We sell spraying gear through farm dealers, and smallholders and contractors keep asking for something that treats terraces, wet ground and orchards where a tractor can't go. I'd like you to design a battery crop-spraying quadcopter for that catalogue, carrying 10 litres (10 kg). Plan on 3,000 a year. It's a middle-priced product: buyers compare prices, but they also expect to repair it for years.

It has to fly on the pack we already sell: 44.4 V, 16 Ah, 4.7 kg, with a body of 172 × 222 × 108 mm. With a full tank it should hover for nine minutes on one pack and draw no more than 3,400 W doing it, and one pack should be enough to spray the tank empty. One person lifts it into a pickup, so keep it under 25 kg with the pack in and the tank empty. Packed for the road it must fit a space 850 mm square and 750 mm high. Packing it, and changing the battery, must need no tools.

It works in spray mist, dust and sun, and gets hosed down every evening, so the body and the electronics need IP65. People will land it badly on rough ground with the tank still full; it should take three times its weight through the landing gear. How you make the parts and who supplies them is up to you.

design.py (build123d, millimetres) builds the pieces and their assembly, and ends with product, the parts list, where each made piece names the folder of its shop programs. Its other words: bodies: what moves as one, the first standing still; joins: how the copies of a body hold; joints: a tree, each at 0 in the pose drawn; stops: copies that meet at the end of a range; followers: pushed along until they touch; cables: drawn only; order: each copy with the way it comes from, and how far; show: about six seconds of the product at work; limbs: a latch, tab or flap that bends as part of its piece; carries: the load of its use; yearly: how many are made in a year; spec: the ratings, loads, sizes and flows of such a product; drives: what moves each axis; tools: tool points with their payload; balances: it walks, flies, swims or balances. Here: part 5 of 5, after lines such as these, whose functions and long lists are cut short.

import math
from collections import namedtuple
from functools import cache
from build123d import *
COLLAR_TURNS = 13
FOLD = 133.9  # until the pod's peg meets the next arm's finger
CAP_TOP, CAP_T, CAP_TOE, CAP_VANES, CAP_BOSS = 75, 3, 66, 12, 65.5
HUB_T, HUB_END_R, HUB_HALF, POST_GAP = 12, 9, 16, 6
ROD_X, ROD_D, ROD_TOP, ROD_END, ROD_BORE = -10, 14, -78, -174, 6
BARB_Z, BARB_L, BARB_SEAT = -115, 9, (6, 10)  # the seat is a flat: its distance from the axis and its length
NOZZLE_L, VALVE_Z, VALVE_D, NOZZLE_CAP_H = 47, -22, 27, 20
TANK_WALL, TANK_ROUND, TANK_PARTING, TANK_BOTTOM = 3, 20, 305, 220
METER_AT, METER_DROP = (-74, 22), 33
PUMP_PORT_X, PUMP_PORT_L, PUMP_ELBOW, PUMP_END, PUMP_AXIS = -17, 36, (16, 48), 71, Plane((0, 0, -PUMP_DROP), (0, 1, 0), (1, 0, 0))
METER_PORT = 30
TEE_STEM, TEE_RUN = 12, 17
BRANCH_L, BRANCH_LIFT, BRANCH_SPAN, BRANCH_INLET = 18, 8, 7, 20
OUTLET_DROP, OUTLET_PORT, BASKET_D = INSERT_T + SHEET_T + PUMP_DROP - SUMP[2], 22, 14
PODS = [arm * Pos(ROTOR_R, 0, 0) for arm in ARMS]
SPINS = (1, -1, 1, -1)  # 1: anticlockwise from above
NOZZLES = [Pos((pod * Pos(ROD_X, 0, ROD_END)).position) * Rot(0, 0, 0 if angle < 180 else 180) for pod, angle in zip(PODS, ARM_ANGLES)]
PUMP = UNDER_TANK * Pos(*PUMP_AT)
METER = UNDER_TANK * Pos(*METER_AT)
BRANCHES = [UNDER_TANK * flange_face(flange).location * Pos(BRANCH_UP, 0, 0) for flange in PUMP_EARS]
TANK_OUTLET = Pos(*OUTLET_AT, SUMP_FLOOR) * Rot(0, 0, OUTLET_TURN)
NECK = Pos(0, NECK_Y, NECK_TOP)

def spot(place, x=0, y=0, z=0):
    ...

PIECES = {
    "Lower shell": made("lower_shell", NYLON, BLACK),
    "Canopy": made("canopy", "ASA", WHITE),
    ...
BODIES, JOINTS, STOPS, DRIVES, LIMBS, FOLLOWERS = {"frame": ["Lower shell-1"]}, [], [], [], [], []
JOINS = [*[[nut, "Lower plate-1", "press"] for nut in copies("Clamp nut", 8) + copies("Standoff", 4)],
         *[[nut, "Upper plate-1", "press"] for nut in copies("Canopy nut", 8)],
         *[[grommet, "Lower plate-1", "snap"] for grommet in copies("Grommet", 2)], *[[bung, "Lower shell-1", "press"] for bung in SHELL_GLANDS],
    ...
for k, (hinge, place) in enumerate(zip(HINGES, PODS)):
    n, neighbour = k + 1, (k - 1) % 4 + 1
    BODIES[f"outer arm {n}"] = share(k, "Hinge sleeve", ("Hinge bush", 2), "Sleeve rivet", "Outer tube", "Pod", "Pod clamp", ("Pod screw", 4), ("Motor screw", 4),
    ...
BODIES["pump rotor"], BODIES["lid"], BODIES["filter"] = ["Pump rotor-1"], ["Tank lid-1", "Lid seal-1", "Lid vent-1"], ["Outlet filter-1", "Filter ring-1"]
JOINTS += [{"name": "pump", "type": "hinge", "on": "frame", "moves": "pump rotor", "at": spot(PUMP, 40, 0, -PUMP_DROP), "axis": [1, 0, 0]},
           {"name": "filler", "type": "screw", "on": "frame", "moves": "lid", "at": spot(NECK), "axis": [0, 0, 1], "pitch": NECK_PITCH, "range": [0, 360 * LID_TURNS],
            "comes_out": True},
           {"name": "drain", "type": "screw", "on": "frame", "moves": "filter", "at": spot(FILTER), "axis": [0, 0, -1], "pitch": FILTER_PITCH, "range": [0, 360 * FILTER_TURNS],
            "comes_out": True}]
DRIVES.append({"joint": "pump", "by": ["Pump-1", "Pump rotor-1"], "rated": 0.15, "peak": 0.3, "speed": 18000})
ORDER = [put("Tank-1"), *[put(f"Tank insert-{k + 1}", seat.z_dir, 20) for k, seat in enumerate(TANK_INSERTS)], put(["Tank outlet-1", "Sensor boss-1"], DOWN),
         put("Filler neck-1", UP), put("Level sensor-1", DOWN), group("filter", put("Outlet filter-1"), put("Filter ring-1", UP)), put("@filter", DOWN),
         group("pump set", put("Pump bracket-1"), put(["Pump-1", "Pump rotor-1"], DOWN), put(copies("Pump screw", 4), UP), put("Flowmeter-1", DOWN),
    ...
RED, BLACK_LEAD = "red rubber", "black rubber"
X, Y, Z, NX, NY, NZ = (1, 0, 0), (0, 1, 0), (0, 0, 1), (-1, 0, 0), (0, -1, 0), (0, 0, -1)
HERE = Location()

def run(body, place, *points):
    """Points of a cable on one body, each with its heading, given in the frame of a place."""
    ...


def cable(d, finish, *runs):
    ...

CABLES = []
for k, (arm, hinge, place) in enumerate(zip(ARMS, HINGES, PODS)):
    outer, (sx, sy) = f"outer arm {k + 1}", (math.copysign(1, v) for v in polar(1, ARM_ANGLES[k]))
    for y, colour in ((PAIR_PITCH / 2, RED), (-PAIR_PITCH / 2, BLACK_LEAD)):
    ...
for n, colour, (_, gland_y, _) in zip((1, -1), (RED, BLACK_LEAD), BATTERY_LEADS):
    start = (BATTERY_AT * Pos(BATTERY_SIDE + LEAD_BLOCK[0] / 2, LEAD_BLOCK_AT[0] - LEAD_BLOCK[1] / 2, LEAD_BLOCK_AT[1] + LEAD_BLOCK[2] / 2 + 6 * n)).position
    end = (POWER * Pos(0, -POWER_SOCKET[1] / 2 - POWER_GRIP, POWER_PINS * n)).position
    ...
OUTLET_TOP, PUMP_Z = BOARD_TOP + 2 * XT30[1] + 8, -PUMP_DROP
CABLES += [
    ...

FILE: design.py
    cable(8, BLACK_LEAD, run("frame", PUMP, ((PUMP_PORT_X, -PUMP_PORT_L, PUMP_Z), NY), ((PUMP_PORT_X - 41, -PUMP_PORT_L - 47, PUMP_Z - 4), NX)),
          run("frame", METER, ((0, -METER_PORT - 38, -METER_DROP), Y), ((0, -METER_PORT, -METER_DROP), Y))),  # pressure hose
    cable(8, BLACK_LEAD, run("frame", METER, ((TEE_RUN, METER_PORT + TEE_STEM, -METER_DROP), X)), run("frame", HERE, ((8, 104, 180), X), ((96, 78, 200), (0.8, -1, 0.5))),
          run("frame", BRANCHES[0], ((-2, -BRANCH_INLET, BRANCH_LIFT + 1), Y))),
    cable(8, BLACK_LEAD, run("frame", METER, ((-TEE_RUN, METER_PORT + TEE_STEM, -METER_DROP), NX)), run("frame", HERE, ((-122, 76, 205), (0, 0, 1))),
          run("frame", BRANCHES[1], ((-2, BRANCH_INLET, BRANCH_LIFT + 1), NY)))]


def all_rotors(turns):
    return {f"spin {n}": 360 * turns for n in range(1, 5)}


product = {
    "name": "Ten-litre spraying quadcopter",
    "yearly": 3000,
    "pieces": PIECES,
    "bodies": BODIES,
    "joins": JOINS,
    "joints": JOINTS,
    "stops": STOPS,
    "limbs": LIMBS,
    "followers": FOLLOWERS,
    "drives": DRIVES,
    "tools": [{"on": "Tank-1", "at": [0, 40, TANK_PARTING], "payload_kg": 10}],
    "balances": True,
    "cables": CABLES,
    "order": ORDER,
    "show": [{"move": {**all_rotors(6), "pump": 3600}, "seconds": 3, "steady": True},
             {"move": {f"lock {n}": 360 * COLLAR_TURNS for n in range(1, 5)}, "seconds": 0.8},
             {"move": {f"pivot {n}{side}": spin * turn for n, spin in enumerate(SPINS, 1) for side, turn in (("a", 90), ("b", -90))}, "seconds": 0.8},
             {"move": {f"fold {n}": FOLD for n in range(1, 5)}, "seconds": 1.6}],
    "carries": [{"on": ["Tank-1"], "newtons": 100}],
    "spec": {"grams": 16700,
             "volts": 44.4, "watts": 3400, "run_hours": 0.15,  # in hover, with the tank full
             "ip": 65,  # the body and the controllers' boxes; the motors are open, with varnished windings, and drain
             "loads": [{"on": "Hub-1", "newtons": 139, "way": [0, 0, 1], "at": spot(PODS[0], z=CAP_TOP + HUB_T)}],  # one rotor's full thrust
             # Tank and nozzle; pump, flowmeter and hoses lie between the two
             "flows": [{"of": "water", "bar": 0, "in": spot(NECK, z=-10), "out": spot(TANK_OUTLET, 0, OUTLET_PORT - 2, -OUTLET_DROP), "bore": 1},
                       {"of": "water", "bar": 4.8, "in": spot(PODS[0], ROD_X - BARB_SEAT[0] - BARB_L + 1, 0, BARB_Z),
                        "out": spot(NOZZLES[0], z=-NOZZLE_L - NOZZLE_CAP_H + 3), "bore": 2}]},
}
